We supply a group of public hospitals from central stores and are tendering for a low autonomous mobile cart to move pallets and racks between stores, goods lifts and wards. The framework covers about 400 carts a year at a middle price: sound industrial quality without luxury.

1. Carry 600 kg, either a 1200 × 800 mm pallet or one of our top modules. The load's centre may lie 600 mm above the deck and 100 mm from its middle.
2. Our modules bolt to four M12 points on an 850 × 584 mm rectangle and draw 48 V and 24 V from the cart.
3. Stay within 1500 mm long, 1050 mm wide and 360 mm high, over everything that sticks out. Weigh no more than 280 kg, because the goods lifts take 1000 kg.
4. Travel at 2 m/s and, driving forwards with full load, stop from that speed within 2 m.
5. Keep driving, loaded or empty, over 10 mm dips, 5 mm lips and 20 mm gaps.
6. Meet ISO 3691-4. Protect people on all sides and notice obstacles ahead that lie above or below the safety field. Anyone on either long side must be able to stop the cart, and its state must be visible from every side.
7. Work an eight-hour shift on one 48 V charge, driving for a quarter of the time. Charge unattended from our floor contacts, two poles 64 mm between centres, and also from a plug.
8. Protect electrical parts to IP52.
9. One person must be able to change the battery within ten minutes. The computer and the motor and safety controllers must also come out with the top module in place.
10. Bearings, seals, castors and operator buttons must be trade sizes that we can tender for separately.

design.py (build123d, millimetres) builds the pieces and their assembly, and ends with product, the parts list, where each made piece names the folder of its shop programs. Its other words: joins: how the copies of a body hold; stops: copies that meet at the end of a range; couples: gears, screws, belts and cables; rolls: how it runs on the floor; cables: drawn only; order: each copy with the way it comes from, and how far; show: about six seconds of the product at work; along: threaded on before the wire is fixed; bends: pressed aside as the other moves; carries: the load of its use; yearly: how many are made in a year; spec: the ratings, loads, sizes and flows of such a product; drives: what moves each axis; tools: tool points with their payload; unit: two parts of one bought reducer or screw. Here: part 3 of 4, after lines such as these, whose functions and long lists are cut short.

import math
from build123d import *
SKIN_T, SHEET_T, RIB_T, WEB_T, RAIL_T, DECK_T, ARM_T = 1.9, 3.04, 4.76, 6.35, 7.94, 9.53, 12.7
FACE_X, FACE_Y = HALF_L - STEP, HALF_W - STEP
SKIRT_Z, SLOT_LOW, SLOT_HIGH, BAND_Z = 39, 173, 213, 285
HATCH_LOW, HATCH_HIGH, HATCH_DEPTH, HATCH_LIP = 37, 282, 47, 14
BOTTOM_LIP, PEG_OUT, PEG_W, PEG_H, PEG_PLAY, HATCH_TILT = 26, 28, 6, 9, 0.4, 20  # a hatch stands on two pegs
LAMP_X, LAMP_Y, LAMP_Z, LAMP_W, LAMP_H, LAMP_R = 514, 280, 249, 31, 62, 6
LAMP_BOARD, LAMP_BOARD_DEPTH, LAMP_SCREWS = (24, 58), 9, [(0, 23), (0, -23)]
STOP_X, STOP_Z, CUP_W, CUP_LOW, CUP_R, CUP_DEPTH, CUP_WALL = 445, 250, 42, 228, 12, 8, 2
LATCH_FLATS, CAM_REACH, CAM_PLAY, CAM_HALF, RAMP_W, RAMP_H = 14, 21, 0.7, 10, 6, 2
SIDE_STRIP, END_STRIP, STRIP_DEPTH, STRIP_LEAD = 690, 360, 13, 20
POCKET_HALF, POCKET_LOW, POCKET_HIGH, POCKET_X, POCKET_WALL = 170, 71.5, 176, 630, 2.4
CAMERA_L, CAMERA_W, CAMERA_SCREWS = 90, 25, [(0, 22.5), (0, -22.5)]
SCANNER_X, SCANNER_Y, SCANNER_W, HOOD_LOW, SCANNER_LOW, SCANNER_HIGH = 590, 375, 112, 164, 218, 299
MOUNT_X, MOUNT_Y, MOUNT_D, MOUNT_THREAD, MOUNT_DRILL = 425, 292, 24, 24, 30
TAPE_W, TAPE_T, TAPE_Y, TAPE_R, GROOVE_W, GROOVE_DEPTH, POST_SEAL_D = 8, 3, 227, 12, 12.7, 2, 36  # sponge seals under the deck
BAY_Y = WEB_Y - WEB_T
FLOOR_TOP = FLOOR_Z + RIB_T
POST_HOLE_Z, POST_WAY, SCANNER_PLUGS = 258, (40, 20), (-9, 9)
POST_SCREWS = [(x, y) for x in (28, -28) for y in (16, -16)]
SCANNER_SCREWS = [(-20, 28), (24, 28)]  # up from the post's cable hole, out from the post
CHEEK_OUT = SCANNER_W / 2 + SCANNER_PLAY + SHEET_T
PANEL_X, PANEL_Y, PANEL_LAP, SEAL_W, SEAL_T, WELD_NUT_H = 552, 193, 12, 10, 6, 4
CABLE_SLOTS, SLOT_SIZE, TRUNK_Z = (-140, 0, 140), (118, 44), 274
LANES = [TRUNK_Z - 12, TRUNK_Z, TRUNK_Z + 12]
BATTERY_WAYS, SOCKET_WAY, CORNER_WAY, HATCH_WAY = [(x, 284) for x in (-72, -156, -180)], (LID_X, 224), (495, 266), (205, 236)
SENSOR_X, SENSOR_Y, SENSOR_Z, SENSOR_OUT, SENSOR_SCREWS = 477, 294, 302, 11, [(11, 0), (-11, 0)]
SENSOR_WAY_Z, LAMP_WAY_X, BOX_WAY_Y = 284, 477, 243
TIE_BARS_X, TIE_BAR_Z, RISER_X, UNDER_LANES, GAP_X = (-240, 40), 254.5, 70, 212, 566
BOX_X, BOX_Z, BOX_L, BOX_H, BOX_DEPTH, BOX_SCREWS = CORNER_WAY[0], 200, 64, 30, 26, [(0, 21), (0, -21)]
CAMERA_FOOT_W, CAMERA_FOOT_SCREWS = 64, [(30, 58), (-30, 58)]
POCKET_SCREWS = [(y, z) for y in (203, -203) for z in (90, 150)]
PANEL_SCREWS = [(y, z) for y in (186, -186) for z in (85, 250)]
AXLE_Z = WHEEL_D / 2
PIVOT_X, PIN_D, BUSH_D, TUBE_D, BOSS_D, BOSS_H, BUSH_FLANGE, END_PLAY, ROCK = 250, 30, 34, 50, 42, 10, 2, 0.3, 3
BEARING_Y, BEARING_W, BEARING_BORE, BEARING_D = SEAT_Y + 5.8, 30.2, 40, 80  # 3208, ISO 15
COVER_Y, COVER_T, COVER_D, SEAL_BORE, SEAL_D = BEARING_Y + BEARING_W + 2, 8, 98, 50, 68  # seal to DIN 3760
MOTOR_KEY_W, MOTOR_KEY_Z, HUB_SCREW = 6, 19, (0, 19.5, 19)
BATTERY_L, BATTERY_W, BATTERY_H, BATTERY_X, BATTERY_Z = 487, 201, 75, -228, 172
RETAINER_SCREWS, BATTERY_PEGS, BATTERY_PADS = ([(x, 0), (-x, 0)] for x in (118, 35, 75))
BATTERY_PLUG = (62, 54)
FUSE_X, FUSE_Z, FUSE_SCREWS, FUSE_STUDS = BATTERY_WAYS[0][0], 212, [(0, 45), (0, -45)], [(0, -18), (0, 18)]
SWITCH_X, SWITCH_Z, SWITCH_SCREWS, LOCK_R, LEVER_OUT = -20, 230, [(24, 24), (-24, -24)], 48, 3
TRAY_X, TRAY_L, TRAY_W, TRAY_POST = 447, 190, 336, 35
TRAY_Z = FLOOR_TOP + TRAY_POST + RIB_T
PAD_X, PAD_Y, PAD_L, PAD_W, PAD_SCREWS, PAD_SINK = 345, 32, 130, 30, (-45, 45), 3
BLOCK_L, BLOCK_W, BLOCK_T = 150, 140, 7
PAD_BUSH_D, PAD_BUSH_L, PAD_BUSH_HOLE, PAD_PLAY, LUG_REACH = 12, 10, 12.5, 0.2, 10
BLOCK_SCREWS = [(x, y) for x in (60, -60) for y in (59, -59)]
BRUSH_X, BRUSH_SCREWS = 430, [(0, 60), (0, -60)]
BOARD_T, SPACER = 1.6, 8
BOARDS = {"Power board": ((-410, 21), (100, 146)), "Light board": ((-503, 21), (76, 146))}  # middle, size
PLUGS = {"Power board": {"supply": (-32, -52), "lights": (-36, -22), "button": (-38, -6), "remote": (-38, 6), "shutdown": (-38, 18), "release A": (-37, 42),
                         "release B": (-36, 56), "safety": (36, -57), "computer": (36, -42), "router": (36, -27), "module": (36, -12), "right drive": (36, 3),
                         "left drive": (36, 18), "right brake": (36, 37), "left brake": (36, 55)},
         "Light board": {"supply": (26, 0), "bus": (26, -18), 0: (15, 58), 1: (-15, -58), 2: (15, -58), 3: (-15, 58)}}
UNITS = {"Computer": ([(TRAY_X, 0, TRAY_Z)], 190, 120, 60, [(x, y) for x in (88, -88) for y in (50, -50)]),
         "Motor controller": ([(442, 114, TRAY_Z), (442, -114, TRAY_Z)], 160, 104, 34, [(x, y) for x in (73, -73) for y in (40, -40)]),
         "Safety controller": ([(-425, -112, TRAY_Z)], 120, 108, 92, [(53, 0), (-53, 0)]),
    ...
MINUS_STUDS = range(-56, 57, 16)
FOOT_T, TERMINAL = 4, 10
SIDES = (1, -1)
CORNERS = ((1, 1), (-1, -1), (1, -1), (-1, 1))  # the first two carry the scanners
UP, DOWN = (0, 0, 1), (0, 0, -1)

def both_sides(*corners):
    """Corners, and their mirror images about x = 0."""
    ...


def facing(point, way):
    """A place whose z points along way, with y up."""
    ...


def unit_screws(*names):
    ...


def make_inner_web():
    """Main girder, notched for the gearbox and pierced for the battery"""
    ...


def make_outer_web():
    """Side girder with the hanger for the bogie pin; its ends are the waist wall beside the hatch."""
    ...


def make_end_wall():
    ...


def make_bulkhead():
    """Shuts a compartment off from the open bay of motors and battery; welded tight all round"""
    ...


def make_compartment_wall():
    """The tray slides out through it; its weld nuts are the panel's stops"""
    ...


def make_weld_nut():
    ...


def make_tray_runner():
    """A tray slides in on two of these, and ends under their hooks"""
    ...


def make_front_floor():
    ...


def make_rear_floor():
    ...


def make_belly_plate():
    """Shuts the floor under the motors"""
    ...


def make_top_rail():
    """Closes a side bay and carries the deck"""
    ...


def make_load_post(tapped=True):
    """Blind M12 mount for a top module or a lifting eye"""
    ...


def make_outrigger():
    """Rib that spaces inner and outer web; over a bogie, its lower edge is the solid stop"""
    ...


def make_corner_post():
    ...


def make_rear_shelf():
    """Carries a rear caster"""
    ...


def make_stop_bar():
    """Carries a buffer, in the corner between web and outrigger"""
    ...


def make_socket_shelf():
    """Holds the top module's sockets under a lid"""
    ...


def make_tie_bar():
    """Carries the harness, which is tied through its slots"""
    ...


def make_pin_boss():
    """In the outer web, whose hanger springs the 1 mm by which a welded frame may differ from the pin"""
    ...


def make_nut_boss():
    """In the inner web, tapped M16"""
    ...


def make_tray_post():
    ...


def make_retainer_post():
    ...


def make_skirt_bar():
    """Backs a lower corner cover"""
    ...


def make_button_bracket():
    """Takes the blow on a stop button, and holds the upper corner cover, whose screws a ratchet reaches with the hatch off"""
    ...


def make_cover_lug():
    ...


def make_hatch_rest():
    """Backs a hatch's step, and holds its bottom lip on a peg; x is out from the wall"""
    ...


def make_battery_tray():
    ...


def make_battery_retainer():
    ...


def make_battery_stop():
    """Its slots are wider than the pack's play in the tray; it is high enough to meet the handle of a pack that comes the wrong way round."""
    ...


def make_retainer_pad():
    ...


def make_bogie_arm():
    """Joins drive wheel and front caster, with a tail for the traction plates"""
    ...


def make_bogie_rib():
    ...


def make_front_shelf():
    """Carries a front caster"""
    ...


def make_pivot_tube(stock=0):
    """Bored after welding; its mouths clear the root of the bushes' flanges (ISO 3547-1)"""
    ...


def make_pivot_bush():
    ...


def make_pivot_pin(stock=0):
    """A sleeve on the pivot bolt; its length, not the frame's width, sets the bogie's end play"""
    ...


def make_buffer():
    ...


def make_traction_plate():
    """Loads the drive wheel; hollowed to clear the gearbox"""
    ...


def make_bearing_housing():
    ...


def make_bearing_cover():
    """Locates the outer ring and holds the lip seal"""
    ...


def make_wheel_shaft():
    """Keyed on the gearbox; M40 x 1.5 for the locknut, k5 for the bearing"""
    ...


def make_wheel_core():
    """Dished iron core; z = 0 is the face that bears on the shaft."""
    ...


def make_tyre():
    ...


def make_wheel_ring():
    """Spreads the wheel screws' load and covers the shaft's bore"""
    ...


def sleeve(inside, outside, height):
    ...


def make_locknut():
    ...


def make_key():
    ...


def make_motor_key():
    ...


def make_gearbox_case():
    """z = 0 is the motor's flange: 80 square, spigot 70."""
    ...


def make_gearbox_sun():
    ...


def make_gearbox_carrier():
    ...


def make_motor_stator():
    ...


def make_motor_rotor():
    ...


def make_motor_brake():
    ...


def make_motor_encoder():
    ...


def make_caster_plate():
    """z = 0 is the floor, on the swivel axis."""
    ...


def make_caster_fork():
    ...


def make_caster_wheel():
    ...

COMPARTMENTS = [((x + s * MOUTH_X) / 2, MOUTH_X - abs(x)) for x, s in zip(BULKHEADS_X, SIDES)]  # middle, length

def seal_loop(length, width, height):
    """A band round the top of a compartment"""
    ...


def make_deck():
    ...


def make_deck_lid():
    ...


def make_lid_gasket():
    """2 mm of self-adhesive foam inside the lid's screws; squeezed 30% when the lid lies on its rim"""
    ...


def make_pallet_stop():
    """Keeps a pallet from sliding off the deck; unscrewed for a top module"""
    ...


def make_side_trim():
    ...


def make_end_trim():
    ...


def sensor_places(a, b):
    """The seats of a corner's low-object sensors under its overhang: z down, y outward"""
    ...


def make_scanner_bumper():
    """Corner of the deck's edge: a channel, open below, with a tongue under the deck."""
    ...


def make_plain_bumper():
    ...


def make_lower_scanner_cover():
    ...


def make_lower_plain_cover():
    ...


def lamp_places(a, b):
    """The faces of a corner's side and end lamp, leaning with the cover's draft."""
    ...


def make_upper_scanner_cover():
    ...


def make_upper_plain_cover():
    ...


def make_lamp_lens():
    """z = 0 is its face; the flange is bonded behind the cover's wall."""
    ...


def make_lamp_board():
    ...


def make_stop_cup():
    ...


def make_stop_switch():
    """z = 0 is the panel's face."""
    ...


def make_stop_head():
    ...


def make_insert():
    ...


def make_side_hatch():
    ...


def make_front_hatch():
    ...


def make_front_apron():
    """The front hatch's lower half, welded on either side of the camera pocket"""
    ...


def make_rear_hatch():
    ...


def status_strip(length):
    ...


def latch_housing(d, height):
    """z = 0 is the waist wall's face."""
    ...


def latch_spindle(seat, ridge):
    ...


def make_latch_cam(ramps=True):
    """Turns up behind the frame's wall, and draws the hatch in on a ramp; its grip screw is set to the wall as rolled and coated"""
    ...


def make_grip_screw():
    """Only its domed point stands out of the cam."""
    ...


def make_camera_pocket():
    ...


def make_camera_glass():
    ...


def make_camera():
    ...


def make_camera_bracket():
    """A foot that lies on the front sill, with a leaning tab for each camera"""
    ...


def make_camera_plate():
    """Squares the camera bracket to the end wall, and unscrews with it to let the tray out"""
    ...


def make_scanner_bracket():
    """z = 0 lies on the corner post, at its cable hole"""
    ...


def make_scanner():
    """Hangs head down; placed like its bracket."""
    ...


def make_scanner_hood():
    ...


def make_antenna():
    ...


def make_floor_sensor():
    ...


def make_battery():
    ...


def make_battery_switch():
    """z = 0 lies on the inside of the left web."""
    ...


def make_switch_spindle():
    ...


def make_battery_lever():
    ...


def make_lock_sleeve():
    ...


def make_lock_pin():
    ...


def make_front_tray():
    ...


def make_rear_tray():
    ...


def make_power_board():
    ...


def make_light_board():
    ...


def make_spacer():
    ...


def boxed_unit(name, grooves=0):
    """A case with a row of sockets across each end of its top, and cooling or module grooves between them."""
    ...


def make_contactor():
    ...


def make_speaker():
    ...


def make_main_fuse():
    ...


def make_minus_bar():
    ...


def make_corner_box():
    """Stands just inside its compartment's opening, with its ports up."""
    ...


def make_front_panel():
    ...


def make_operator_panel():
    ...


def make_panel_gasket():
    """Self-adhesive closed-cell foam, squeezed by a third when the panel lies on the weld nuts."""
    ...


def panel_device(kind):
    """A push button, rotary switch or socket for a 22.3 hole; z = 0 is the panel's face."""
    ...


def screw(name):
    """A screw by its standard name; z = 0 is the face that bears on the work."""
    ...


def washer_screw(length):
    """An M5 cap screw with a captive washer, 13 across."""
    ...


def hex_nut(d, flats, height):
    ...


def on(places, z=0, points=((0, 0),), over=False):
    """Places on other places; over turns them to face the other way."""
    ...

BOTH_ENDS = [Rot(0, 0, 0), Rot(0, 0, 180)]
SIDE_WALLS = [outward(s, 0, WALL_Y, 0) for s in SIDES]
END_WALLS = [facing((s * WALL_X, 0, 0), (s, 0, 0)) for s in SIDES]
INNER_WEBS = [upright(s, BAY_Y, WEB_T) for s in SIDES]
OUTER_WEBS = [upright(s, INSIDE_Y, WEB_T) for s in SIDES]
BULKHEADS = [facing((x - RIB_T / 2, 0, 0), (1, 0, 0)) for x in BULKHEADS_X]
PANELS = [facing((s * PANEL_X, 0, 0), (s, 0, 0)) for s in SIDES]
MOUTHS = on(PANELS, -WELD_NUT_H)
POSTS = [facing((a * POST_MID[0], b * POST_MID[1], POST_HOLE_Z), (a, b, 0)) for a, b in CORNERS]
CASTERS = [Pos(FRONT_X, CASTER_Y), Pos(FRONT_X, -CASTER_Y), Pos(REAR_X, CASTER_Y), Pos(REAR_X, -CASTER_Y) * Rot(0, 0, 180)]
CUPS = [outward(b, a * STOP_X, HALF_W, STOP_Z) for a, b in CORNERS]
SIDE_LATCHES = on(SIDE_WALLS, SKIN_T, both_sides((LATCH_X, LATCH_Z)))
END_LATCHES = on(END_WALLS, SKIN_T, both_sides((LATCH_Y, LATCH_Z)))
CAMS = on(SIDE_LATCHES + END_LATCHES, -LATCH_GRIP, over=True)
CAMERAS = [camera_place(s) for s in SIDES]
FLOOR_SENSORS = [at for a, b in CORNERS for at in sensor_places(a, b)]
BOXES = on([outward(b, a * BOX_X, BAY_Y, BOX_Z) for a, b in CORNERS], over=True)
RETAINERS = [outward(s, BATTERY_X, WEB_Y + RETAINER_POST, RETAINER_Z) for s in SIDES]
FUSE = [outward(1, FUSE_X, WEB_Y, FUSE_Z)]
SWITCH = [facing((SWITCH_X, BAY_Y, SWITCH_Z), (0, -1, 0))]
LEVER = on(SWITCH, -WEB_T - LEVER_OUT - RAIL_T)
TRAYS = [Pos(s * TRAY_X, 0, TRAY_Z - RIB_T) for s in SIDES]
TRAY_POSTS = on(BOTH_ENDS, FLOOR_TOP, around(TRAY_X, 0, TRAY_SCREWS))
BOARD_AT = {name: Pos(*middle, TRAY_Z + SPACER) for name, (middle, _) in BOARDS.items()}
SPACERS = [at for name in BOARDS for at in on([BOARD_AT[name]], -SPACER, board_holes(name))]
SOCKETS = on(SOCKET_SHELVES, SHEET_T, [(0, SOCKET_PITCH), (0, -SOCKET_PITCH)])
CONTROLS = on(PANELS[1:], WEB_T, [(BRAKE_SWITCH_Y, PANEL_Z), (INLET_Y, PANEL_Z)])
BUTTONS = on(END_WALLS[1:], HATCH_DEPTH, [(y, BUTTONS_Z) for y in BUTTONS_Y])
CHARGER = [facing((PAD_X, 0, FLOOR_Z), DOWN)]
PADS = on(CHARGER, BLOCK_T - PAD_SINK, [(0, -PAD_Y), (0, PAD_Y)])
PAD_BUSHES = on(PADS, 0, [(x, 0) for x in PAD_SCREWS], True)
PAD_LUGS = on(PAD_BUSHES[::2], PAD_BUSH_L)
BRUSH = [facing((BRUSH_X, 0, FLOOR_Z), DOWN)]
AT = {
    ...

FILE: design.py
    "Side strip": on(SIDE_WALLS, STRIP_DEPTH, [(0, SLOT_HIGH)]),
    "End strip": on(END_WALLS, STRIP_DEPTH, [(0, SLOT_HIGH)]),
    "Side latch housing": SIDE_LATCHES,
    "Side latch spindle": SIDE_LATCHES,
    "End latch housing": END_LATCHES,
    "End latch spindle": END_LATCHES,
    "Latch nut": on(SIDE_LATCHES + END_LATCHES, -SKIN_T, over=True),
    "Latch cam": CAMS,
    "Cam screw": on(CAMS, RIB_T),
    "Grip screw": on(CAMS, 6 - CAM_PLAY, [(0, CAM_REACH)]),
    "Camera pocket": [Pos()],
    "Pocket screw": on(END_WALLS[:1], POCKET_WALL, POCKET_SCREWS),
    "Camera bracket": [Pos()],
    "Camera plate": on(END_WALLS[:1], -WEB_T - RIB_T),
    "Plate screw": on(END_WALLS[:1], 0, CAMERA_FOOT_SCREWS),
    "Camera": CAMERAS,
    "Camera glass": CAMERAS,
    "Camera screw": on(CAMERAS, -CAMERA_W - RIB_T, CAMERA_SCREWS, True),
    "Scanner bracket": POSTS[:2],
    "Scanner": POSTS[:2],
    "Scanner hood": on(BOTH_ENDS, 0, [(SCANNER_X, SCANNER_Y)]),
    "Scanner screw": [at * facing((s * CHEEK_OUT, y, z), (s, 0, 0)) for at in POSTS[:2] for s in SIDES for y, z in SCANNER_SCREWS],
    "Antenna": POSTS[2:],
    "Post screw": on(POSTS, SHEET_T, POST_SCREWS),
    "Floor sensor": FLOOR_SENSORS,
    "Sensor screw": on(FLOOR_SENSORS, FOOT_T, SENSOR_SCREWS),
    "Corner box": BOXES,
    "Box screw": on(BOXES, FOOT_T, BOX_SCREWS),
    "Battery": [Pos(BATTERY_X, 0, BATTERY_Z)],
    "Battery retainer": RETAINERS[:1],
    "Battery stop": RETAINERS[1:],
    "Retainer pad": on(RETAINERS, 0, BATTERY_PADS),
    "Retainer screw": on(RETAINERS, SHEET_T, RETAINER_SCREWS),
    "Battery switch": SWITCH,
    "Switch spindle": SWITCH,
    "Switch screw": on(SWITCH, FOOT_T, SWITCH_SCREWS),
    "Battery lever": LEVER,
    "Lever screw": on(LEVER, over=True),
    "Lock sleeve": on(LEVER, 0, [(LOCK_R, 0)], True),
    "Lock pin": on(LEVER, 0, [(LOCK_R, 0)], True),
    "Front tray": TRAYS[:1],
    "Rear tray": TRAYS[1:],
    "Tray screw": on(TRAY_POSTS, TRAY_POST + RIB_T),
    "Main fuse": FUSE,
    "Holder screw": on(FUSE, FOOT_T, FUSE_SCREWS),
    "Unit screw": [Pos(x, y, z + FOOT_T) for x, y, z in unit_screws(*UNITS)],
    "Power board": [BOARD_AT["Power board"]],
    "Light board": [BOARD_AT["Light board"]],
    "Spacer": SPACERS,
    "Board screw": on(SPACERS, SPACER + BOARD_T),
    "Operator panel": PANELS[1:],
    "Front panel": PANELS[:1],
    "Panel gasket": MOUTHS,
    "Panel screw": on(PANELS, WEB_T, PANEL_SCREWS),
    "Push button": BUTTONS,
    "Button nut": on(BUTTONS, -SKIN_T, over=True),
    "Brake release switch": CONTROLS[:1],
    "Charging socket": CONTROLS[1:],
    "Control nut": on(CONTROLS, -WEB_T, over=True),
    "Module socket": SOCKETS,
    "Socket nut": on(SOCKETS, -SHEET_T, over=True),
    "Charging block": CHARGER,
    "Block screw": on(CHARGER, BLOCK_T, BLOCK_SCREWS),
    "Charging pad": PADS,
    "Pad bush": PAD_BUSHES,
    "Pad screw": on(PADS, RIB_T, [(x, 0) for x in PAD_SCREWS]),
    "Pad nut": on(PAD_LUGS, 1) + on(PAD_BUSHES[1::2], PAD_BUSH_L),
    "Pad lug": PAD_LUGS,
    "Brush": BRUSH,
    "Brush screw": on(BRUSH, FOOT_T, BRUSH_SCREWS),
    "Grommet": on(INNER_WEBS, WEB_T / 2, [*both_sides((STOP_X, STOP_Z), CORNER_WAY), SOCKET_WAY]),
    "Wall grommet": on(MOUTHS, -RIB_T / 2, both_sides(HATCH_WAY)),
    "Small grommet": on(OUTER_WEBS, WEB_T / 2, both_sides((STOP_X, STOP_Z), (LAMP_WAY_X, LAMP_Z), (SENSOR_X, SENSOR_WAY_Z)))
    + on(END_WALLS, -WEB_T / 2, both_sides((BOX_WAY_Y, LAMP_Z), (BOX_WAY_Y, SENSOR_WAY_Z))) + on(INNER_WEBS[:1], WEB_T / 2, BATTERY_WAYS),
    "Slot grommet": on(BULKHEADS, RIB_T / 2, [(y, TRUNK_Z) for y in CABLE_SLOTS]),
    **{name: [Pos(*p) for p in unit[0]] for name, unit in UNITS.items()},
}


# ---------------------------------------------------------------- the product's lists

FRAME_GREY, HATCH_GREY, COVER_GREY = "#45484c paint", "#505357 paint", "#505357 plastic"
BLACK, BLUE, ZINC, RUBBER = "#19191a plastic", "#25b0f0 plastic", "zinc steel", "black rubber"
MOTOR = "brushless servo motor 48 V 1000 W, 3.2 Nm, IP65, with 24 V 5 Nm spring brake and two-channel encoder"
GEARBOX = "two-stage planetary gearbox 16:1, size 90, 130 Nm, output shaft 25"
WHEEL_BEARING = "double-row angular contact ball bearing 3208-2RS, 40 x 80 x 30.2"
CASTER = "swivel castor with a ball-bearing polyurethane wheel 100 x 44, 500 kg"
STOP = "emergency stop button 22 mm, latching, two NC contacts 24 V"
SIDE_LATCH, END_LATCH = "quarter-turn latch M16 with wing and detent", "quarter-turn latch M16 with bezel and detent"
CAMERA, SCANNER = "USB depth camera 90 x 25 x 25, 5 V 2 W", "safety laser scanner 275 degrees, 24 V 7 W"
ISOLATOR, PLUNGER = "sealed rotary battery disconnect switch 60 V 150 A", "sprung index plunger M8 with a 5 mm pin"
HANDS, HATCHES = ("left", "right"), ("left", "right", "front", "rear")
CASTER_NAMES = ("front left", "front right", "rear left", "rear right")
CORNER_NAMES = ("front left", "rear right", "front right", "rear left")


def made(material, finish):
    return {"material": material, "finish": finish}


def bought(name, finish=None, grams=None, **more):
    return {"bought": name, **({"finish": finish, "grams": grams} if finish else {}), **more}


def locked(name):
    return bought(f"{name} with locking patch")


def female(d, pitch, z0, z1, points=((0, 0),)):
    return [{"male": False, "d": d, "pitch": pitch, "from": [x, y, z0], "to": [x, y, z1]} for x, y in points]


def male(d, pitch, z0, z1):
    return [{**female(d, pitch, z0, z1)[0], "male": True}]


def cover_screw(length):
    return bought(f"socket cap screw M5x{length} with captive washer and locking patch", "blackened steel", 5, threads=male(5, 0.8, 0, 1.2 - length))


def with_folders(pieces):
    return {name: p if "bought" in p else {"folder": name.lower().replace(" ", "_"), **p} for name, p in pieces.items()}


PANEL_THREAD = male(22, 1, 0, -12)
RING_NUT = bought("ring nut M22x1", "nickel", 9, threads=female(22, 1, 0, 5))
HUB_THREAD = [{"male": False, "d": 6, "pitch": 1, "from": [0, 21, HUB_SCREW[2]], "to": [0, 9, HUB_SCREW[2]]}]
SCANNER_THREADS = [{"male": False, "d": 5, "pitch": 0.8, "from": [s * SCANNER_W / 2, y, z], "to": [s * (SCANNER_W / 2 - 9), y, z]} for s in SIDES for y, z in SCANNER_SCREWS]


def every(*names):
    return [f"{name}-{k + 1}" for name in names for k in range(len(AT[name]))]


def share(k, n, *names):
    """The k-th of n equal shares of each piece's copies."""
    return [copy for name in names for copy in every(name)[k * len(AT[name]) // n:(k + 1) * len(AT[name]) // n]]


def place_of(copy):
    name, _, number = copy.rpartition("-")
    return AT[name][int(number) - 1]


def axis_of(copy, sense=1):
    return tuple(round(sense * v, 6) + 0 for v in place_of(copy).z_axis.direction)


def joint(name, kind, parent, copy, axis=None, **more):
    """A joint that moves the body of its own name, at a copy's origin."""
    return {"name": name, "type": kind, "on": parent, "moves": name, "at": list(place_of(copy).position), "axis": axis or axis_of(copy), **more}


HATCH_SHEETS, STRIPS = every("Side hatch", "Front hatch", "Rear hatch"), every("Side strip", "End strip")
LATCH_HOUSINGS, LATCH_SPINDLES = every("Side latch housing", "End latch housing"), every("Side latch spindle", "End latch spindle")
LOWER_COVERS, UPPER_COVERS = every("Lower scanner cover", "Lower plain cover"), every("Upper scanner cover", "Upper plain cover")
LATCH_OPEN = {f"{hatch_name} latch {k + 1}": turn for hatch_name in HATCHES for k, turn in enumerate((90, -90))}
ACROSS = (0, 1, 0)


def peg_line(k):
    """The line about which an unlatched hatch tilts out, before it is lifted off its pegs."""
    wall = place_of(HATCH_SHEETS[k])
    return {"at": list((wall * Pos(0, HATCH_LOW, PEG_OUT - PEG_PLAY)).position), "axis": list(wall.x_axis.direction)}


def mechanism():
    bodies, joints = {"frame": ["Inner web-1"]}, []

    def link(name, kind, parent, copies, axis=None, **more):
        bodies[name] = copies
        joints.append(joint(name, kind, parent, copies[0], axis, **more))

    for k, hand in enumerate(HANDS):
        link(f"{hand} bogie", "hinge", "frame",
             share(k, 2, "Pivot tube", "Bogie arm", "Bogie rib", "Front shelf", "Pivot bush", "Traction plate", "Traction bolt", "Bearing housing", "Housing screw",
                   "Bearing outer ring", "Bearing cover", "Bearing cover screw", "Shaft seal", "Gearbox case", "Gearbox screw", "Motor stator", "Motor brake",
                   "Motor encoder", "Motor screw") + share(k, 4, "Caster plate", "Caster bolt"), ACROSS, range=[-ROCK, ROCK], holds_by="load")  # the floor sets it
        link(f"{hand} wheel", "hinge", f"{hand} bogie",
             share(k, 2, "Tyre", "Wheel core", "Wheel ring", "Wheel screw", "Wheel shaft", "Bearing inner ring", "Locknut", "Gearbox carrier", "Key"), ACROSS)
        link(f"{hand} rotor", "hinge", f"{hand} bogie", share(k, 2, "Motor rotor", "Gearbox sun", "Hub screw", "Motor key"), ACROSS)
    for k, name in enumerate(CASTER_NAMES):
        link(f"{name} swivel", "hinge", f"{HANDS[k]} bogie" if k < 2 else "frame", share(k, 4, "Caster fork"))
        link(f"{name} caster", "hinge", f"{name} swivel", share(k, 4, "Caster wheel"), ACROSS)
    for k, name in enumerate(CORNER_NAMES):  # pushed to latch, pulled to release
        link(f"{name} stop", "slide", "frame", share(k, 4, "Stop head"), range=[-4, 0], holds_by=share(k, 4, "Stop switch", "Stop head"))
    for k, name in enumerate(HATCHES):
        latches = dict(list(LATCH_OPEN.items())[2 * k:2 * k + 2])
        link(f"{name} hatch", "hinge", "frame", [HATCH_SHEETS[k], *LATCH_HOUSINGS[2 * k:2 * k + 2], STRIPS[k], *share(k, 4, "Latch nut")],
             **peg_line(k), range=[0, HATCH_TILT], lifts_off=True, holds_by="hand", after=latches)
        for n, (latch, turn) in enumerate(latches.items(), 2 * k):
            link(latch, "hinge", f"{name} hatch", [LATCH_SPINDLES[n], *share(n, 8, "Latch cam", "Cam screw", "Grip screw")], range=sorted([0, turn]),
                 holds_by=[LATCH_HOUSINGS[n], LATCH_SPINDLES[n]])
    bodies["front hatch"] += every("Front apron")
    bodies["rear hatch"] += every("Push button", "Button nut")
    link("battery lever", "hinge", "frame", every("Switch spindle", "Battery lever", "Lever screw", "Lock sleeve"), ACROSS, range=[0, 90],
         after={"lock pin": 6}, holds_by=["Lock pin-1", "Inner web-1"])
    link("lock pin", "slide", "battery lever", every("Lock pin"), range=[0, 6])
    return {"bodies": bodies, "joints": joints}


def joins():
    found = []

    def join(kind, firsts, seconds):
        found.extend([a, b, kind] for a in firsts for b in seconds)

    join("weld", every("Inner web"), every("Front floor", "Rear floor", "Bulkhead", "Compartment wall", "End wall", "Battery tray", "Tie bar"))  # MAG fillets on all steel
    join("glue", every("Front deck seal", "Rear deck seal"), every("Deck"))
    join("weld", every("Camera bracket"), every("Camera plate"))
    join("weld", every("Front hatch"), every("Front apron"))  # TIG
    for k, floor_plate in enumerate(every("Front floor", "Rear floor")):
        def own(*names):
            return share(k, 2, *names)

        join("weld", [floor_plate], own("Bulkhead", "Compartment wall", "End wall", "Tray post", "Tray runner"))
        join("weld", own("Compartment wall"), own("Weld nut"))
        join("weld", own("Inner web"), own("Outrigger", "Rear shelf", "Stop bar", "Socket shelf", "Top rail", "Nut boss", "Retainer post"))
        join("weld", own("Outer web"), own("Outrigger", "Rear shelf", "Socket shelf", "Top rail", "Pin boss") + share(k, 4, "Hatch rest"))
        join("weld", own("End wall"), every("Top rail") + share(k + 2, 4, "Hatch rest"))
        join("weld", own("Rear shelf"), ["End wall-2"])
        for bar, rib in zip(own("Stop bar"), own("Outrigger")):
            join("weld", [bar], [rib])
        join("weld", own("Bogie arm", "Bogie rib"), own("Pivot tube", "Front shelf"))
        join("press", own("Pivot bush"), own("Pivot tube"))
        join("press", own("Shaft seal"), own("Bearing cover"))
        join("press", own("Bearing inner ring"), own("Wheel shaft"))
        join("glue", own("Tyre"), own("Wheel core"))
        join("glue", own("Lid gasket"), every("Deck"))
        join("glue", own("Panel gasket"), own("Compartment wall"))
        join("glue", own("Retainer pad"), [every("Battery retainer", "Battery stop")[k]])
    for k, (a, b) in enumerate(CORNERS):
        web, wall = share(b < 0, 2, "Outer web"), share(a < 0, 2, "End wall")
        join("weld", web, share(k, 4, "Corner post", "Skirt bar", "Button bracket"))
        join("weld", wall, share(k, 4, "Corner post", "Skirt bar", "Cover lug"))
        join("weld", share(b < 0, 2, "Top rail"), share(k, 4, "Load post"))
        join("press", share(k, 8, "Insert"), [LOWER_COVERS[k]])  # the inserts are knurled and melted in
        join("press", share(k + 4, 8, "Insert"), [UPPER_COVERS[k]])
        join("glue", share(k, 4, "Lamp lens"), [UPPER_COVERS[k]])
        join("glue", [STRIPS[k]], [HATCH_SHEETS[k]])
    return found


def put(copies, way=None, travel=40):
    return {"put": copies, "from": way, "travel": travel} if way else {"put": copies}


def fit(copies, travel=25, sense=1):
    """Steps that bring copies in along their own z."""
    ways = {}
    for copy in copies:
        ways.setdefault(axis_of(copy, sense), []).append(copy)
    return [put(alike, way, travel) for way, alike in ways.items()]


def sideways(copies, *path):
    return [{"put": [copy], "path": path} for copy in copies]


def group(name, steps, way, travel):
    return [{"group": name, "steps": steps}, put(["@" + name], way, travel)]


def welding_order():
    right = (0, -1, 0)
    steps = [put(["Inner web-1"]), put(every("Front floor", "Rear floor"), right), put(every("Tray post", "Tray runner"), UP)]
    for k, name in enumerate(HATCHES[2:]):
        steps += group(f"{name} compartment wall", [put(share(k, 2, "Compartment wall")), *fit(share(k, 2, "Weld nut"))], right, 450)
    steps += [put(every("Bulkhead", "Tie bar"), right, 450), put(["Inner web-2"], right), put(["Battery tray-1"], ACROSS, 520), *fit(every("End wall"))]
    for k, s in enumerate(SIDES):
        out = (0, s, 0)
        steps += [put(share(k, 2, "Rear shelf", "Stop bar", "Socket shelf", "Nut boss", "Retainer post"), out, 80), put(share(k, 2, "Outrigger"), out, 80),
                  *group(f"{HANDS[k]} girder", [put(share(k, 2, "Outer web")), *fit(share(k, 2, "Pin boss"), sense=-1)], out, 40)]
    steps.append(put(every("Corner post"), UP, 150))
    for k, (a, b) in enumerate(CORNERS):
        steps += [put(share(k, 4, "Button bracket", "Skirt bar"), (0, b, 0), 80), put(share(k, 4, "Cover lug"), (a, 0, 0)), put(share(k, 4, "Hatch rest"), axis_of(HATCH_SHEETS[k]))]
    for k, hand in enumerate(HANDS):
        posts = [post for post, (_, b) in zip(every("Load post"), CORNERS) if b == SIDES[k]]
        steps += group(f"{hand} rail", [put(share(k, 2, "Top rail")), put(posts, DOWN)], UP, 40)
    return steps

def bogie_order(k):
    def own(*names):
        return share(k, 2, *names)

    hand, out, inward = HANDS[k], (0, SIDES[k], 0), (0, -SIDES[k], 0)
    hub = [put(own("Bearing housing")), put(own("Bearing outer ring", "Bearing inner ring"), out), put(own("Bearing cover"), out), put(own("Shaft seal"), out),
           *fit(own("Bearing cover screw")), put(own("Wheel shaft"), out, 60), *fit(own("Locknut"))]
    gearbox = [put(own("Gearbox case", "Gearbox carrier", "Gearbox sun")), put(own("Key"), (-SIDES[k], 0, 0))]
    motor = [put(own("Motor stator", "Motor rotor", "Motor brake", "Motor encoder")), put(own("Motor key"), (-SIDES[k], 0, 0))]
    wheel = [put(own("Wheel core")), put(own("Tyre"), out, 60)]
    return [*group(f"{hand} bogie", [
        put(own("Bogie arm")), put(own("Pivot tube"), out, 60), put(own("Bogie rib"), out), put(own("Front shelf"), (1, 0, 0), 100), *fit(own("Pivot bush"), 30),
        *group(f"{hand} hub", hub, out, 20), *fit(own("Housing screw"), 60), *group(f"{hand} gearbox", gearbox, inward, 60), *fit(own("Gearbox screw"), 120),
        *group(f"{hand} motor", motor, inward, 50), *fit(own("Motor screw"), 180), *fit(own("Hub screw"), 40),
        *group(f"{hand} wheel", wheel, out, 60), put(own("Wheel ring"), out), *fit(own("Wheel screw"), 30),
        *(put([plate], inward) for plate in own("Traction plate")), *fit(own("Traction bolt"), 50), *caster_order(k), put(own("Pivot pin"), out, 130)], DOWN, 220),
        *fit(own("Pivot bolt"), 160)]


def caster_order(k):
    return [put(share(k, 4, "Caster plate", "Caster fork", "Caster wheel"), DOWN, 100),
            *({"put": [bolt], "path": [(0, 0, -18), (0, math.copysign(14, place_of(bolt).position.Y - CASTERS[k].position.Y), 0), (0, 0, -110)]} for bolt in share(k, 4, "Caster bolt"))]


def electrics_order():
    def where(copies, z, *ends):
        return [c for c in copies for end in ends if z - 1 < place_of(c).position.Z < z + FOOT_T + 1 and place_of(c).position.X * end > 0]

    def over_sill(copy, end):
        return sideways([copy], (4 * end, 0, 0), (0, 0, PANEL_LAP + 1.5), (100 * end, 0, 0))

    units, screws = every(*UNITS), every("Unit screw")
    cameras = [put(["Camera bracket-1"]), *fit(["Camera plate-1"], sense=-1),
               *(put(share(k, 2, "Camera", "Camera glass"), axis_of(f"Camera-{k + 1}")) for k in (0, 1)), *fit(every("Camera screw"), 12)]
    panel = [put(["Operator panel-1"]), *fit(every("Brake release switch", "Charging socket")), *fit(every("Control nut"))]
    charger = [put(["Charging block-1"]), *fit(every("Charging pad")), *fit(every("Pad bush")), *fit(every("Pad screw"), 30), *fit(every("Pad lug")), *fit(every("Pad nut"))]
    front = [put(["Front tray-1"]), *fit(where(units, TRAY_Z, 1)), *fit(where(screws, TRAY_Z, 1))]
    rear = [put(["Rear tray-1"]), *fit(every("Spacer")), *fit(every(*BOARDS)), *fit(every("Board screw")), *fit(where(units, TRAY_Z, -1)), *fit(where(screws, TRAY_Z, -1))]
    return [*group("charger", charger, DOWN, 30), *fit(every("Block screw")), *fit(["Brush-1"]), *fit(every("Brush screw")),
            *fit(every("Battery switch", "Switch spindle")), *sideways(every("Switch screw"), (0, -80, 0), (0, 0, 130)), put(["Battery lever-1"], ACROSS), *fit(["Lever screw-1"]), *fit(every("Lock sleeve", "Lock pin")),
            *fit(where(units, FLOOR_TOP, *SIDES), 280), *fit(where(screws, FLOOR_TOP, *SIDES), 280), *fit(every("Corner box")),
            *(step for copy in every("Box screw") for step in sideways([copy], axis_of(copy, 50), (0, 0, 150))),
            *group("front tray", front, (1, 0, 0), 280), *group("rear tray", rear, (-1, 0, 0), 280), *fit(every("Tray screw")),
            *over_sill("Panel gasket-1", 1), *over_sill("Front panel-1", 1), *over_sill("Panel gasket-2", -1), {"group": "panel", "steps": panel}, *over_sill("@panel", -1), *fit(every("Panel screw"), 40),
            {"group": "cameras", "steps": cameras}, *sideways(["@cameras"], (0, 0, 30), (70, 0, 0)), *fit(every("Plate screw")),
            put(["Camera pocket-1"], (1, 0, 0), 70), *fit(every("Pocket screw")),
            put(["Battery-1"], ACROSS, 620), *retainer_order(0, "Battery retainer")]


def retainer_order(k, name):
    return [*group(name.lower(), [put(every(name)), *fit(share(k, 2, "Retainer pad"), sense=-1)], (0, SIDES[k], 0), 40), *fit(share(k, 2, "Retainer screw"))]


def side_bay_order():
    """What goes into the side bays while the bogies are out."""
    return [*fit(every("Buffer")), *fit(every("Grommet", "Wall grommet", "Small grommet", "Slot grommet"), 12), *fit(every("Module socket"), 70), *fit(every("Socket nut"), 240),
            *fit(every("Main fuse")), *fit(every("Holder screw")), *retainer_order(1, "Battery stop")]


def corner_order(k):
    def own(*names):
        return share(k, 4, *names)

    out, name = axis_of(f"Corner post-{k + 1}"), CORNER_NAMES[k]
    steps = [put([every("Scanner bracket", "Antenna")[k]], out), *fit(own("Post screw"))]
    if k < 2:
        steps += [put(share(k, 2, "Scanner", "Scanner hood"), out, 120), *fit(share(k, 2, "Scanner screw"), 15)]
    lower = [put([LOWER_COVERS[k]]), *fit(share(k, 8, "Insert"))]
    upper = [put([UPPER_COVERS[k]]), *fit(share(k + 4, 8, "Insert")), *fit(own("Lamp lens"), 15, -1), *fit(own("Lamp board"), 15, -1), *fit(own("Lamp screw"), 10)]
    return [*steps, *group(f"{name} lower cover", lower, out, 120), *fit(own("Lower cover screw")), *group(f"{name} upper cover", upper, out, 120), *fit(own("Upper cover screw")),
            *fit(own("Stop cup")), *fit(own("Stop switch", "Stop head"), 50), *fit(own("Stop nut"), 36)]


def closing_order():
    steps = []
    for k, name in enumerate(HATCHES):
        latches = [put([LATCH_HOUSINGS[n], LATCH_SPINDLES[n]], axis_of(HATCH_SHEETS[k]), 60) for n in (2 * k, 2 * k + 1)]
        extras = {"front": fit(every("Front apron")), "rear": fit(every("Push button")) + fit(every("Button nut"), 50)}.get(name, [])
        strip = sideways([STRIPS[k]], (0, 0, -7), axis_of(STRIPS[k], 50))
        steps += [{"group": f"{name} hatch", "steps": [put([HATCH_SHEETS[k]]), *extras, *latches, *fit(share(k, 4, "Latch nut")), *strip]},
                  {"put": [f"@{name} hatch"], "turn": {**peg_line(k), "angle": HATCH_TILT}, "path": [(0, 0, PEG_H + 1), axis_of(HATCH_SHEETS[k], 90)]}]
    deck = [put(["Deck-1"]), put(every("Side trim", "End trim", "Front deck seal", "Rear deck seal"), DOWN), put(every("Scanner bumper", "Plain bumper"), DOWN), *fit(every("Trim screw"))]
    # The deck carries no lead: its notches come down over the floor sensors' leads, and the sensors are then plugged and screwed on from below.
    return [*steps, *fit(every("Latch cam"), 8), *fit(every("Cam screw", "Grip screw"), 12), *fit(every("Post seal")), *group("deck", deck, UP, 50), *fit(every("Deck screw")),
            *fit(every("Floor sensor")), *fit(every("Sensor screw")), *fit(every("Lid gasket")), *fit(every("Deck lid")), *fit(every("Lid screw")),
            *fit(every("Pallet stop")), *fit(every("Pallet stop screw"), 35)]


def order():
    """Frame, bogies, camera bracket and front hatch are machined and coated after welding, before anything is fitted to them."""
    return [*welding_order(), *side_bay_order(), *bogie_order(0), *bogie_order(1), *caster_order(2), *caster_order(3),
            put(["Belly plate-1"], DOWN), *fit(every("Belly screw")), *electrics_order(), *(step for k in range(4) for step in corner_order(k)), *closing_order()]


def cable(d, colour, *path, start="frame"):
    """A cable along a path of corners, each rounded to five diameters where there is room; its first end is on the body start."""
    points = [Vector(p) for k, p in enumerate(path) if not k or (Vector(p) - Vector(path[k - 1])).length > 0.01]
    ways = [(b - a).normalized() for a, b in zip(points, points[1:])]
    needs = [0, *(5 * d * math.tan(math.radians(a.get_angle(b)) / 2) for a, b in zip(ways, ways[1:])), 0]
    room = [(b - a).length * 0.96 / max(u + v, 1e-6) for a, b, u, v in zip(points, points[1:], needs, needs[1:])]
    through = [(start, points[0], ways[0])]
    for k in range(1, len(ways)):
        if needs[k] > 0.01:
            reach = needs[k] * min(1, room[k - 1], room[k])
            through += [("frame", points[k] - ways[k - 1] * reach, ways[k - 1]), ("frame", points[k] + ways[k] * reach, ways[k])]
    through.append(("frame", points[-1], ways[-1]))
    return {"d": d, "finish": f"{colour} plastic", "through": [[body, list(p), list(way)] for body, p, way in through]}


def port(name, x=0, y=0, k=0):
    """A terminal on top of a boxed unit."""
    places, _, _, height, _ = UNITS[name]
    return places[k][0] + x, places[k][1] + y, places[k][2] + height + TERMINAL


def row(name, end, y, k=0):
    """The socket at y in the front (1) or rear (-1) row of a boxed unit."""
    return port(name, end * (UNITS[name][1] / 2 - 24), y - UNITS[name][0][k][1], k)


def plug(board, name):
    return tuple((BOARD_AT[board] * Pos(*PLUGS[board][name], BOARD_T + 7)).position)


def spot(at, z, x=0, y=0):
    return tuple((at * Pos(x, y, z)).position)


def rise(p, z):
    return [p, (p[0], p[1], z)]


def hop(d, colour, a, b, z):
    """From one socket up to z, across, and down to another."""
    return cable(d, colour, *rise(a, z), *rise(b, z)[::-1])


def stem(p):
    return rise(p, UNDER_LANES)


def trunk(d, colour, tail, y, tier, head, **more):
    """Along tail, through the bulkheads in the lane at y on a tier, and back along head to its socket."""
    return cable(d, colour, *tail, *((end[-1][0], y, LANES[tier]) for end in (tail, head)), *head[::-1], **more)


def driver(k, end, y):
    return row("Motor controller", end, SIDES[k] * y, k)


def safety(end, n):
    return row("Safety controller", end, -64 - 8 * n)


def from_battery(k, out):
    """From the pack's plug (plus, BMS, minus) out into the side bay."""
    x, z = BATTERY_X + BATTERY_PLUG[0] + 14 * (1 - k), BATTERY_Z + BATTERY_PLUG[1]
    return [(x, BATTERY_L / 2 + 12, z), (x, out, z)]


def over_battery(k, out):
    """In through the web, above the pack's way out."""
    x, z = BATTERY_WAYS[k]
    return [(x, out, z), (x, 120, z)]


def from_socket(k, shift):
    """From a module socket through the inner web."""
    x, y, z = spot(SOCKETS[k], -20, shift)
    return [*rise((x, y, z), SOCKET_WAY[1]), (x, math.copysign(BAY_Y - 25, y), SOCKET_WAY[1])]


def from_panel(k, x=0, y=0):
    return [spot(CONTROLS[k], -20, x, y), *stem(spot(CONTROLS[k], -46 + 2 * y, x, y))]


def past_panel(end, side, y, lift):
    """From y in the gap behind an end hatch, through the grommet beside the panel."""
    way, z = side * HATCH_WAY[0], HATCH_WAY[1] + lift
    return [(end * GAP_X, y, z), (end * GAP_X, way, z), (end * (BOX_X + 25), way, z)]


def power_cables():
    pole_in, pole_out = (spot(SWITCH[0], 42 + TERMINAL, x) for x in (-15, 15))
    fuse_in, fuse_out = ([spot(FUSE[0], z, *stud) for z in (28 + TERMINAL, 80)] for stud in FUSE_STUDS)
    minus = [port("Minus bar", x) for x in MINUS_STUDS]
    ahead, behind = ([port("Contactor", x, 0, k) for k in range(4)] for x in (13, -13))
    minus_pad, plus_pad = (spot(lug, 15, LUG_REACH) for lug in PAD_LUGS)
    out = fuse_in[-1][1]
    return [cable(8, "red", *from_battery(0, out), *fuse_in[::-1]),
            cable(8, "red", *fuse_out, *over_battery(0, out), (pole_in[0], 120, SWITCH_Z), pole_in),
            trunk(8, "red", [pole_out, (pole_out[0], 128, SWITCH_Z)], 128, 2, stem(ahead[0])),
            trunk(8, "black", from_battery(2, out) + over_battery(2, out), 36, 2, stem(minus[0])),
            hop(8, "red", behind[0], behind[1], 155),
            hop(8, "red", ahead[1], row("Drive fuse block", -1, 98), 150),
            *(hop(6, "red", row("Drive fuse block", 1, 92 - 14 * k), driver(k, -1, 152), 170 + 20 * k) for k in (0, 1)),
            *(hop(6, "black", minus[7 - k], driver(k, -1, 134), 160) for k in (0, 1)),
            hop(5, "red", row("Drive fuse block", 1, 106), row("Brake chopper", 1, 180), 125),
            hop(5, "black", minus[4], row("Brake chopper", -1, 180), 165),
            cable(4, "red", *from_socket(0, -2), *rise(row("Drive fuse block", 1, 120), SOCKET_WAY[1])[::-1]),
            cable(4, "black", *from_socket(0, -7), *rise(minus[5], SOCKET_WAY[1])[::-1]),
            hop(6, "red", port("Contactor", 17, -4), row("Fuse block", -1, -78), 180),
            hop(6, "red", plus_pad, behind[2], 155),
            hop(6, "red", ahead[2], row("Fuse block", -1, -98), 140),
            hop(6, "black", minus_pad, minus[2], 110),
            trunk(4, "red", from_panel(1, 4), -152, 0, stem(behind[3])),
            hop(4, "red", ahead[3], row("Fuse block", -1, -118), 135),
            trunk(4, "black", from_panel(1, -4), 12, 2, stem(minus[1])),
            hop(4, "red", row("Fuse block", 1, -118), row("Converter", -1, -150), 115),
            hop(4, "black", minus[3], row("Converter", -1, -180), 165),
            trunk(7, "grey", stem(row("Converter", 1, -150)), -36, 1, stem(plug("Power board", "supply")))]


def drive_cables():
    found = []
    for k, (s, hand) in enumerate(zip(SIDES, HANDS)):
        def loop(y):
            """From a plug on the motor in a free S, which takes the bogie's rocking."""
            return [(15, s * y, AXLE_Z + 48), *stem((130, s * y, AXLE_Z + 48)), (RISER_X, s * y, UNDER_LANES)]

        bogie = {"start": f"{hand} bogie"}
        found += [trunk(9, "orange", loop(104), s * 104, 2, stem(driver(k, -1, 104)), **bogie),
                  trunk(5, "green", loop(16), s * 92, 2, stem(driver(k, -1, 84)), **bogie),
                  trunk(5, "yellow", loop(24), s * 24, 0, stem(safety(1, k)), **bogie),
                  trunk(5, "grey", loop(48), s * 48, 0, stem(plug("Power board", f"{hand} brake")), **bogie),
                  trunk(5, "yellow", stem(driver(k, 1, 116)), -116, 1 - k, stem(safety(1, 6 + k))),
                  trunk(4, "grey", stem(driver(k, 1, 76)), s * 36, 0, stem(plug("Power board", f"{hand} drive"))),
                  hop(4, "#6a3fa0", row("Computer", 1, s * 52), driver(k, 1, 96), 175)]
    return found


def corner_cables():
    """The leads of strips and buttons lie in loops that let a hatch tilt out, and then unplug; listed on the frame"""
    found = []
    for k, (a, b) in enumerate(CORNERS):
        def here(*points):
            return [(a * x, b * y, z) for x, y, z in points]

        def to_box(n):
            """Through the inner web, and down to the n-th port of the corner box."""
            x, y, z, at = BOX_X + 4.5 * (n - 2), BAY_Y - 18, CORNER_WAY[1] + (6 if n % 2 else -4), BOX_X + 10 * n - 25
            return here((x, BOX_WAY_Y, z), (x, y, z), (at, y, BOX_Z + BOX_H), (at, y, BOX_Z + BOX_H / 2))

        def from_post(z, x):
            turn = spot(POSTS[k], -60, x)
            return [spot(POSTS[k], z, x), turn, *here(*((STOP_X - x, y, POST_HOLE_Z) for y in (abs(turn[1]), BAY_Y - 25)))]

        def home(d, colour, tail, y, tier, socket):
            """From a front corner by a lane; a rear corner lies beside its sockets."""
            return trunk(d, colour, tail, y, tier, stem(socket)) if a > 0 else cable(d, colour, *tail, *rise(socket, tail[-1][2])[::-1])

        side_lamp, end_lamp = lamp_places(a, b)
        side_lead, end_lead = ([spot(at, 8, 0, -9), spot(at, 8, 0, -30)] for at in sensor_places(a, b))
        back = -LAMP_BOARD_DEPTH - BOARD_T - 4
        slack = here((SENSOR_X + 30, 418, SENSOR_Z - 8), (SENSOR_X + 30, 396, SENSOR_WAY_Z), (SENSOR_X, 396, SENSOR_WAY_Z), (SENSOR_X, 300, SENSOR_WAY_Z))
        lead = spot((SIDE_WALLS + END_WALLS)[k], STRIP_DEPTH, STRIP_LEAD - (SIDE_STRIP if k < 2 else END_STRIP) / 2, SLOT_HIGH + 5)
        low = HATCH_WAY[1] - 4
        if k < 2:
            loop = here((225, abs(lead[1]), low), *((x, y, low + 8) for x, y in ((225, 399), (318, 399), (318, 270), (BOX_X - 9, 270)))) + to_box(0)
        else:
            loop = here((abs(lead[0]), 60, low)) + past_panel(a, b, b * 60, -4) + here((BOX_X + 25, HATCH_WAY[0], BOX_Z + BOX_H / 2))
        found += [cable(3, "blue", *rise(lead, low), *loop),
                  cable(3, "black", *side_lead, *slack, *to_box(1)),
                  cable(3, "grey", spot(side_lamp, back), spot(side_lamp, back - 14), *here((LAMP_WAY_X, 400, LAMP_Z), (LAMP_WAY_X, 275, LAMP_Z)), *to_box(2)),
                  cable(3, "black", *end_lead, *here(*((x, BOX_WAY_Y, SENSOR_WAY_Z) for x in (FACE_X, PANEL_X))), *to_box(3)),
                  cable(3, "grey", spot(end_lamp, back), spot(end_lamp, back - 16), *here(*((x, BOX_WAY_Y, LAMP_Z) for x in (605, PANEL_X))), *to_box(4)),
                  home(6, "grey", here(*((BOX_X, BAY_Y - BOX_DEPTH - y, BOX_Z) for y in (0, 25))), 92 if k == 0 else -36, 1 + k // 2, plug("Light board", k)),
                  home(5, "yellow", [spot(CUPS[k], CUP_WALL - CUP_DEPTH - 40), *here((STOP_X, BAY_Y - 25, STOP_Z))], -140 - 6 * k, 1, safety(a, 10 - (b > 0)))]
        if k < 2:
            found += [home(6, "yellow", from_post(5, SCANNER_PLUGS[0]), -128, 1, safety(a, 8)),
                      home(5, "green", from_post(5, SCANNER_PLUGS[1]), 140, 1, row("Router", a, 140))]
        else:
            found.append(home(4, "black", from_post(-8, 0), 152, 1, row("Router", a, 156)))
    return found


def control_cables():
    def computer(y):
        return stem(row("Computer", -1, y))

    def power(name):
        return plug("Power board", name)

    coils = [stem(port("Contactor", 0, -18, k)) for k in range(4)]
    found = [hop(5, "grey", power("safety"), safety(1, 2), 208),
             hop(5, "grey", power("lights"), plug("Light board", "supply"), 120),
             hop(4, "yellow", power("release A"), safety(-1, 0), 202),
             hop(4, "yellow", power("release B"), safety(-1, 1), 210),
             hop(4, "grey", power("router"), row("Router", 1, 106), 145),
             hop(5, "green", row("Router", -1, 116), safety(-1, 2), 224),
             trunk(5, "grey", computer(-12), -12, 0, stem(power("computer"))),
             trunk(4, "grey", computer(24), 24, 1, stem(power("shutdown"))),
             trunk(4, "grey", stem(row("Converter", 1, -180)), -24, 1, stem(power("remote"))),
             trunk(4, "#6a3fa0", computer(0), 0, 1, stem(plug("Light board", "bus"))),
             trunk(4, "#6a3fa0", from_battery(1, 282) + over_battery(1, 282), 48, 2, computer(40)),
             trunk(5, "green", computer(52), 140, 0, stem(row("Router", 1, 116))),
             trunk(4, "grey", stem(port("Speaker")), -128, 0, computer(-52)),
             hop(4, "grey", coils[2][0], computer(-26)[0], 200),
             hop(4, "grey", coils[3][0], computer(-40)[0], 205),
             trunk(5, "grey", from_socket(1, 5), 12, 0, stem(power("module"))),
             trunk(5, "green", from_socket(2, -5), 152, 0, stem(row("Router", 1, 128))),
             trunk(5, "yellow", from_socket(3, 5), -164, 0, stem(safety(1, 12))),
             *(trunk(4, "yellow", coils[k], -92, 1 - k, stem(safety(1, 3 + k))) for k in (0, 1))]
    for k in (0, 1):  # the brake release switch, and the charging socket's pilot
        found.append(cable(4, "yellow", *from_panel(k, 0, 5 * k), *stem(safety(-1, 4 - k))[::-1]))
    for at, s in zip(CAMERAS, SIDES):
        lead = [spot(at, -CAMERA_W - back, 3 * s, 36) for back in (0, 16)]
        way = past_panel(1, s, lead[1][1], 3)
        found.append(cable(3.5, "black", *lead, *way, *rise(row("Computer", 1, 20 * s), way[0][2])[::-1]))
    for at, side, lift, socket in zip(BUTTONS, (1, -1, -1), (4, 4, 0), (power("button"), safety(-1, 11), safety(-1, 12))):
        x, y, z = spot(at, -36)
        way = past_panel(-1, side, y - side * 110, lift)
        found.append(cable(3, "yellow", spot(at, -20), (x, y, z), (x, way[0][1], z + 14), *way, *rise(socket, way[0][2])[::-1]))
    return found


def copies(name, piece):
    return [at * piece for at in AT[name]]


if __name__ == "__main__":
    assembly = Compound(children=[
        *copies("Inner web", make_inner_web()),  # Inner web
        *copies("Outer web", make_outer_web()),  # Outer web
        *copies("End wall", make_end_wall()),  # End wall
        *copies("Bulkhead", make_bulkhead()),  # Bulkhead
        *copies("Compartment wall", make_compartment_wall()),  # Compartment wall
        *copies("Weld nut", make_weld_nut()),  # Weld nut
        *copies("Front floor", make_front_floor()),  # Front floor
        *copies("Rear floor", make_rear_floor()),  # Rear floor
        *copies("Top rail", make_top_rail()),  # Top rail
        *copies("Load post", make_load_post()),  # Load post
        *copies("Outrigger", make_outrigger()),  # Outrigger
        *copies("Corner post", make_corner_post()),  # Corner post
        *copies("Rear shelf", make_rear_shelf()),  # Rear shelf
        *copies("Stop bar", make_stop_bar()),  # Stop bar
        *copies("Socket shelf", make_socket_shelf()),  # Socket shelf
        *copies("Pin boss", make_pin_boss()),  # Pin boss
        *copies("Nut boss", make_nut_boss()),  # Nut boss
        *copies("Tray post", make_tray_post()),  # Tray post
        *copies("Tray runner", make_tray_runner()),  # Tray runner
        *copies("Skirt bar", make_skirt_bar()),  # Skirt bar
        *copies("Button bracket", make_button_bracket()),  # Button bracket
        *copies("Cover lug", make_cover_lug()),  # Cover lug
        *copies("Hatch rest", make_hatch_rest()),  # Hatch rest
        *copies("Battery tray", make_battery_tray()),  # Battery tray
        *copies("Retainer post", make_retainer_post()),  # Retainer post
        *copies("Tie bar", make_tie_bar()),  # Tie bar
        *copies("Belly plate", make_belly_plate()),  # Belly plate
        *copies("Belly screw", screw("ISO7380 M4x6")),  # Belly screw
        *copies("Bogie arm", make_bogie_arm()),  # Bogie arm
        *copies("Bogie rib", make_bogie_rib()),  # Bogie rib
        *copies("Front shelf", make_front_shelf()),  # Front shelf
        *copies("Pivot tube", make_pivot_tube()),  # Pivot tube
        *copies("Pivot bush", make_pivot_bush()),  # Pivot bush
        *copies("Pivot pin", make_pivot_pin()),  # Pivot pin
        *copies("Pivot bolt", screw("ISO4762 M16x150")),  # Pivot bolt
        *copies("Buffer", make_buffer()),  # Buffer
        *copies("Traction plate", make_traction_plate()),  # Traction plate
        *copies("Traction bolt", screw("ISO4762 M8x45")),  # Traction bolt
        *copies("Bearing housing", make_bearing_housing()),  # Bearing housing
        *copies("Housing screw", screw("ISO4762 M8x20")),  # Housing screw
        *copies("Bearing outer ring", sleeve(60, BEARING_D, BEARING_W)),  # Bearing outer ring
        *copies("Bearing inner ring", sleeve(BEARING_BORE, 59.9, BEARING_W)),  # Bearing inner ring
        *copies("Bearing cover", make_bearing_cover()),  # Bearing cover
        *copies("Bearing cover screw", screw("ISO4762 M4x16")),  # Bearing cover screw
        *copies("Shaft seal", sleeve(SEAL_BORE, SEAL_D + 0.2, COVER_T)),  # Shaft seal
        *copies("Wheel shaft", make_wheel_shaft()),  # Wheel shaft
        *copies("Locknut", make_locknut()),  # Locknut
        *copies("Wheel core", make_wheel_core()),  # Wheel core
        *copies("Tyre", make_tyre()),  # Tyre
        *copies("Wheel ring", make_wheel_ring()),  # Wheel ring
        *copies("Wheel screw", screw("ISO4762 M8x25")),  # Wheel screw
        *copies("Gearbox case", make_gearbox_case()),  # Gearbox case
        *copies("Gearbox carrier", make_gearbox_carrier()),  # Gearbox carrier
        *copies("Gearbox sun", make_gearbox_sun()),  # Gearbox sun
        *copies("Hub screw", screw("ISO4026 M6x10")),  # Hub screw
        *copies("Key", make_key()),  # Key
        *copies("Motor key", make_motor_key()),  # Motor key
        *copies("Gearbox screw", screw("ISO4762 M6x20")),  # Gearbox screw
        *copies("Motor stator", make_motor_stator()),  # Motor stator
        *copies("Motor rotor", make_motor_rotor()),  # Motor rotor
        *copies("Motor brake", make_motor_brake()),  # Motor brake
        *copies("Motor encoder", make_motor_encoder()),  # Motor encoder
        *copies("Motor screw", screw("ISO4762 M5x20")),  # Motor screw
        *copies("Caster plate", make_caster_plate()),  # Caster plate
        *copies("Caster fork", make_caster_fork()),  # Caster fork
        *copies("Caster wheel", make_caster_wheel()),  # Caster wheel
        *copies("Caster bolt", screw("ISO4017 M8x16")),  # Caster bolt
        *copies("Deck", make_deck()),  # Deck
        *copies("Deck screw", screw("ISO10642 M8x20")),  # Deck screw
        *copies("Front deck seal", seal_loop(COMPARTMENTS[0][1], TAPE_W, TAPE_T)),  # Front deck seal
        *copies("Rear deck seal", seal_loop(COMPARTMENTS[1][1], TAPE_W, TAPE_T)),  # Rear deck seal
        *copies("Post seal", sleeve(MOUNT_D, POST_SEAL_D, TAPE_T)),  # Post seal
        *copies("Deck lid", make_deck_lid()),  # Deck lid
        *copies("Lid gasket", make_lid_gasket()),  # Lid gasket
        *copies("Lid screw", screw("ISO10642 M3x8")),  # Lid screw
        *copies("Pallet stop", make_pallet_stop()),  # Pallet stop
        *copies("Pallet stop screw", screw("ISO4762 M8x25")),  # Pallet stop screw
        *copies("Side trim", make_side_trim()),  # Side trim
        *copies("End trim", make_end_trim()),  # End trim
        *copies("Scanner bumper", make_scanner_bumper()),  # Scanner bumper
        *copies("Plain bumper", make_plain_bumper()),  # Plain bumper
        *copies("Trim screw", screw("ISO7380 M5x12")),  # Trim screw
        *copies("Lower scanner cover", make_lower_scanner_cover()),  # Lower scanner cover
        *copies("Lower plain cover", make_lower_plain_cover()),  # Lower plain cover
        *copies("Upper scanner cover", make_upper_scanner_cover()),  # Upper scanner cover
        *copies("Upper plain cover", make_upper_plain_cover()),  # Upper plain cover
        *copies("Insert", make_insert()),  # Insert
        *copies("Lower cover screw", washer_screw(16)),  # Lower cover screw
        *copies("Upper cover screw", washer_screw(12)),  # Upper cover screw
        *copies("Lamp lens", make_lamp_lens()),  # Lamp lens
        *copies("Lamp board", make_lamp_board()),  # Lamp board
        *copies("Lamp screw", screw("TAPPING 2.2x6.5")),  # Lamp screw
        *copies("Stop cup", make_stop_cup()),  # Stop cup
        *copies("Stop switch", make_stop_switch()),  # Stop switch
        *copies("Stop head", make_stop_head()),  # Stop head
        *copies("Stop nut", hex_nut(22, 27, 5)),  # Stop nut
        *copies("Side hatch", make_side_hatch()),  # Side hatch
        *copies("Front hatch", make_front_hatch()),  # Front hatch
        *copies("Front apron", make_front_apron()),  # Front apron
        *copies("Rear hatch", make_rear_hatch()),  # Rear hatch
        *copies("Side strip", status_strip(SIDE_STRIP)),  # Side strip
        *copies("End strip", status_strip(END_STRIP)),  # End strip
        *copies("Side latch housing", latch_housing(22, 1.5)),  # Side latch housing
        *copies("Side latch spindle", latch_spindle(1.5, True)),  # Side latch spindle
        *copies("End latch housing", latch_housing(28, 4)),  # End latch housing
        *copies("End latch spindle", latch_spindle(4, False)),  # End latch spindle
        *copies("Latch nut", hex_nut(16, 20, 4)),  # Latch nut
        *copies("Latch cam", make_latch_cam()),  # Latch cam
        *copies("Cam screw", screw("ISO7380 M5x8")),  # Cam screw
        *copies("Grip screw", make_grip_screw()),  # Grip screw
        *copies("Camera pocket", make_camera_pocket()),  # Camera pocket
        *copies("Pocket screw", screw("ISO7380 M5x10")),  # Pocket screw
        *copies("Camera bracket", make_camera_bracket()),  # Camera bracket
        *copies("Camera plate", make_camera_plate()),  # Camera plate
        *copies("Plate screw", screw("ISO7380 M5x12")),  # Plate screw
        *copies("Camera", make_camera()),  # Camera
        *copies("Camera glass", make_camera_glass()),  # Camera glass
        *copies("Camera screw", screw("ISO4762 M3x8")),  # Camera screw
        *copies("Scanner bracket", make_scanner_bracket()),  # Scanner bracket
        *copies("Scanner", make_scanner()),  # Scanner
        *copies("Scanner hood", make_scanner_hood()),  # Scanner hood
        *copies("Scanner screw", screw("ISO4762 M5x10")),  # Scanner screw
        *copies("Antenna", make_antenna()),  # Antenna
        *copies("Post screw", screw("ISO4762 M4x8")),  # Post screw
        *copies("Floor sensor", make_floor_sensor()),  # Floor sensor
        *copies("Sensor screw", screw("TAPPING 2.9x13")),  # Sensor screw
        *copies("Corner box", make_corner_box()),  # Corner box
        *copies("Box screw", screw("ISO4762 M4x10")),  # Box screw
        *copies("Battery", make_battery()),  # Battery
        *copies("Battery retainer", make_battery_retainer()),  # Battery retainer
        *copies("Battery stop", make_battery_stop()),  # Battery stop
        *copies("Retainer pad", make_retainer_pad()),  # Retainer pad
        *copies("Retainer screw", screw("ISO4762 M5x12")),  # Retainer screw
        *copies("Battery switch", make_battery_switch()),  # Battery switch
        *copies("Switch spindle", make_switch_spindle()),  # Switch spindle
        *copies("Switch screw", screw("ISO4762 M5x10")),  # Switch screw
        *copies("Battery lever", make_battery_lever()),  # Battery lever
        *copies("Lever screw", screw("ISO7380 M5x8")),  # Lever screw
        *copies("Lock sleeve", make_lock_sleeve()),  # Lock sleeve
        *copies("Lock pin", make_lock_pin()),  # Lock pin
        *copies("Front tray", make_front_tray()),  # Front tray
        *copies("Rear tray", make_rear_tray()),  # Rear tray
        *copies("Tray screw", screw("ISO4762 M5x12")),  # Tray screw
        *copies("Computer", boxed_unit("Computer", 11)),  # Computer
        *copies("Motor controller", boxed_unit("Motor controller", 7)),  # Motor controller
        *copies("Safety controller", boxed_unit("Safety controller", 4)),  # Safety controller
        *copies("Converter", boxed_unit("Converter")),  # Converter
        *copies("Fuse block", boxed_unit("Fuse block")),  # Fuse block
        *copies("Drive fuse block", boxed_unit("Drive fuse block")),  # Drive fuse block
        *copies("Brake chopper", boxed_unit("Brake chopper", 5)),  # Brake chopper
        *copies("Router", boxed_unit("Router")),  # Router
        *copies("Speaker", make_speaker()),  # Speaker
        *copies("Contactor", make_contactor()),  # Contactor
        *copies("Main fuse", make_main_fuse()),  # Main fuse
        *copies("Holder screw", screw("ISO4762 M4x10")),  # Holder screw
        *copies("Minus bar", make_minus_bar()),  # Minus bar
        *copies("Unit screw", screw("ISO4762 M4x8")),  # Unit screw
        *copies("Power board", make_power_board()),  # Power board
        *copies("Light board", make_light_board()),  # Light board
        *copies("Spacer", make_spacer()),  # Spacer
        *copies("Board screw", screw("ISO4762 M3x6")),  # Board screw
        *copies("Operator panel", make_operator_panel()),  # Operator panel
        *copies("Front panel", make_front_panel()),  # Front panel
        *copies("Panel gasket", make_panel_gasket()),  # Panel gasket
        *copies("Panel screw", screw("ISO7380 M5x12")),  # Panel screw
        *copies("Push button", panel_device("button")),  # Push button
        *copies("Button nut", hex_nut(22, 27, 5)),  # Button nut
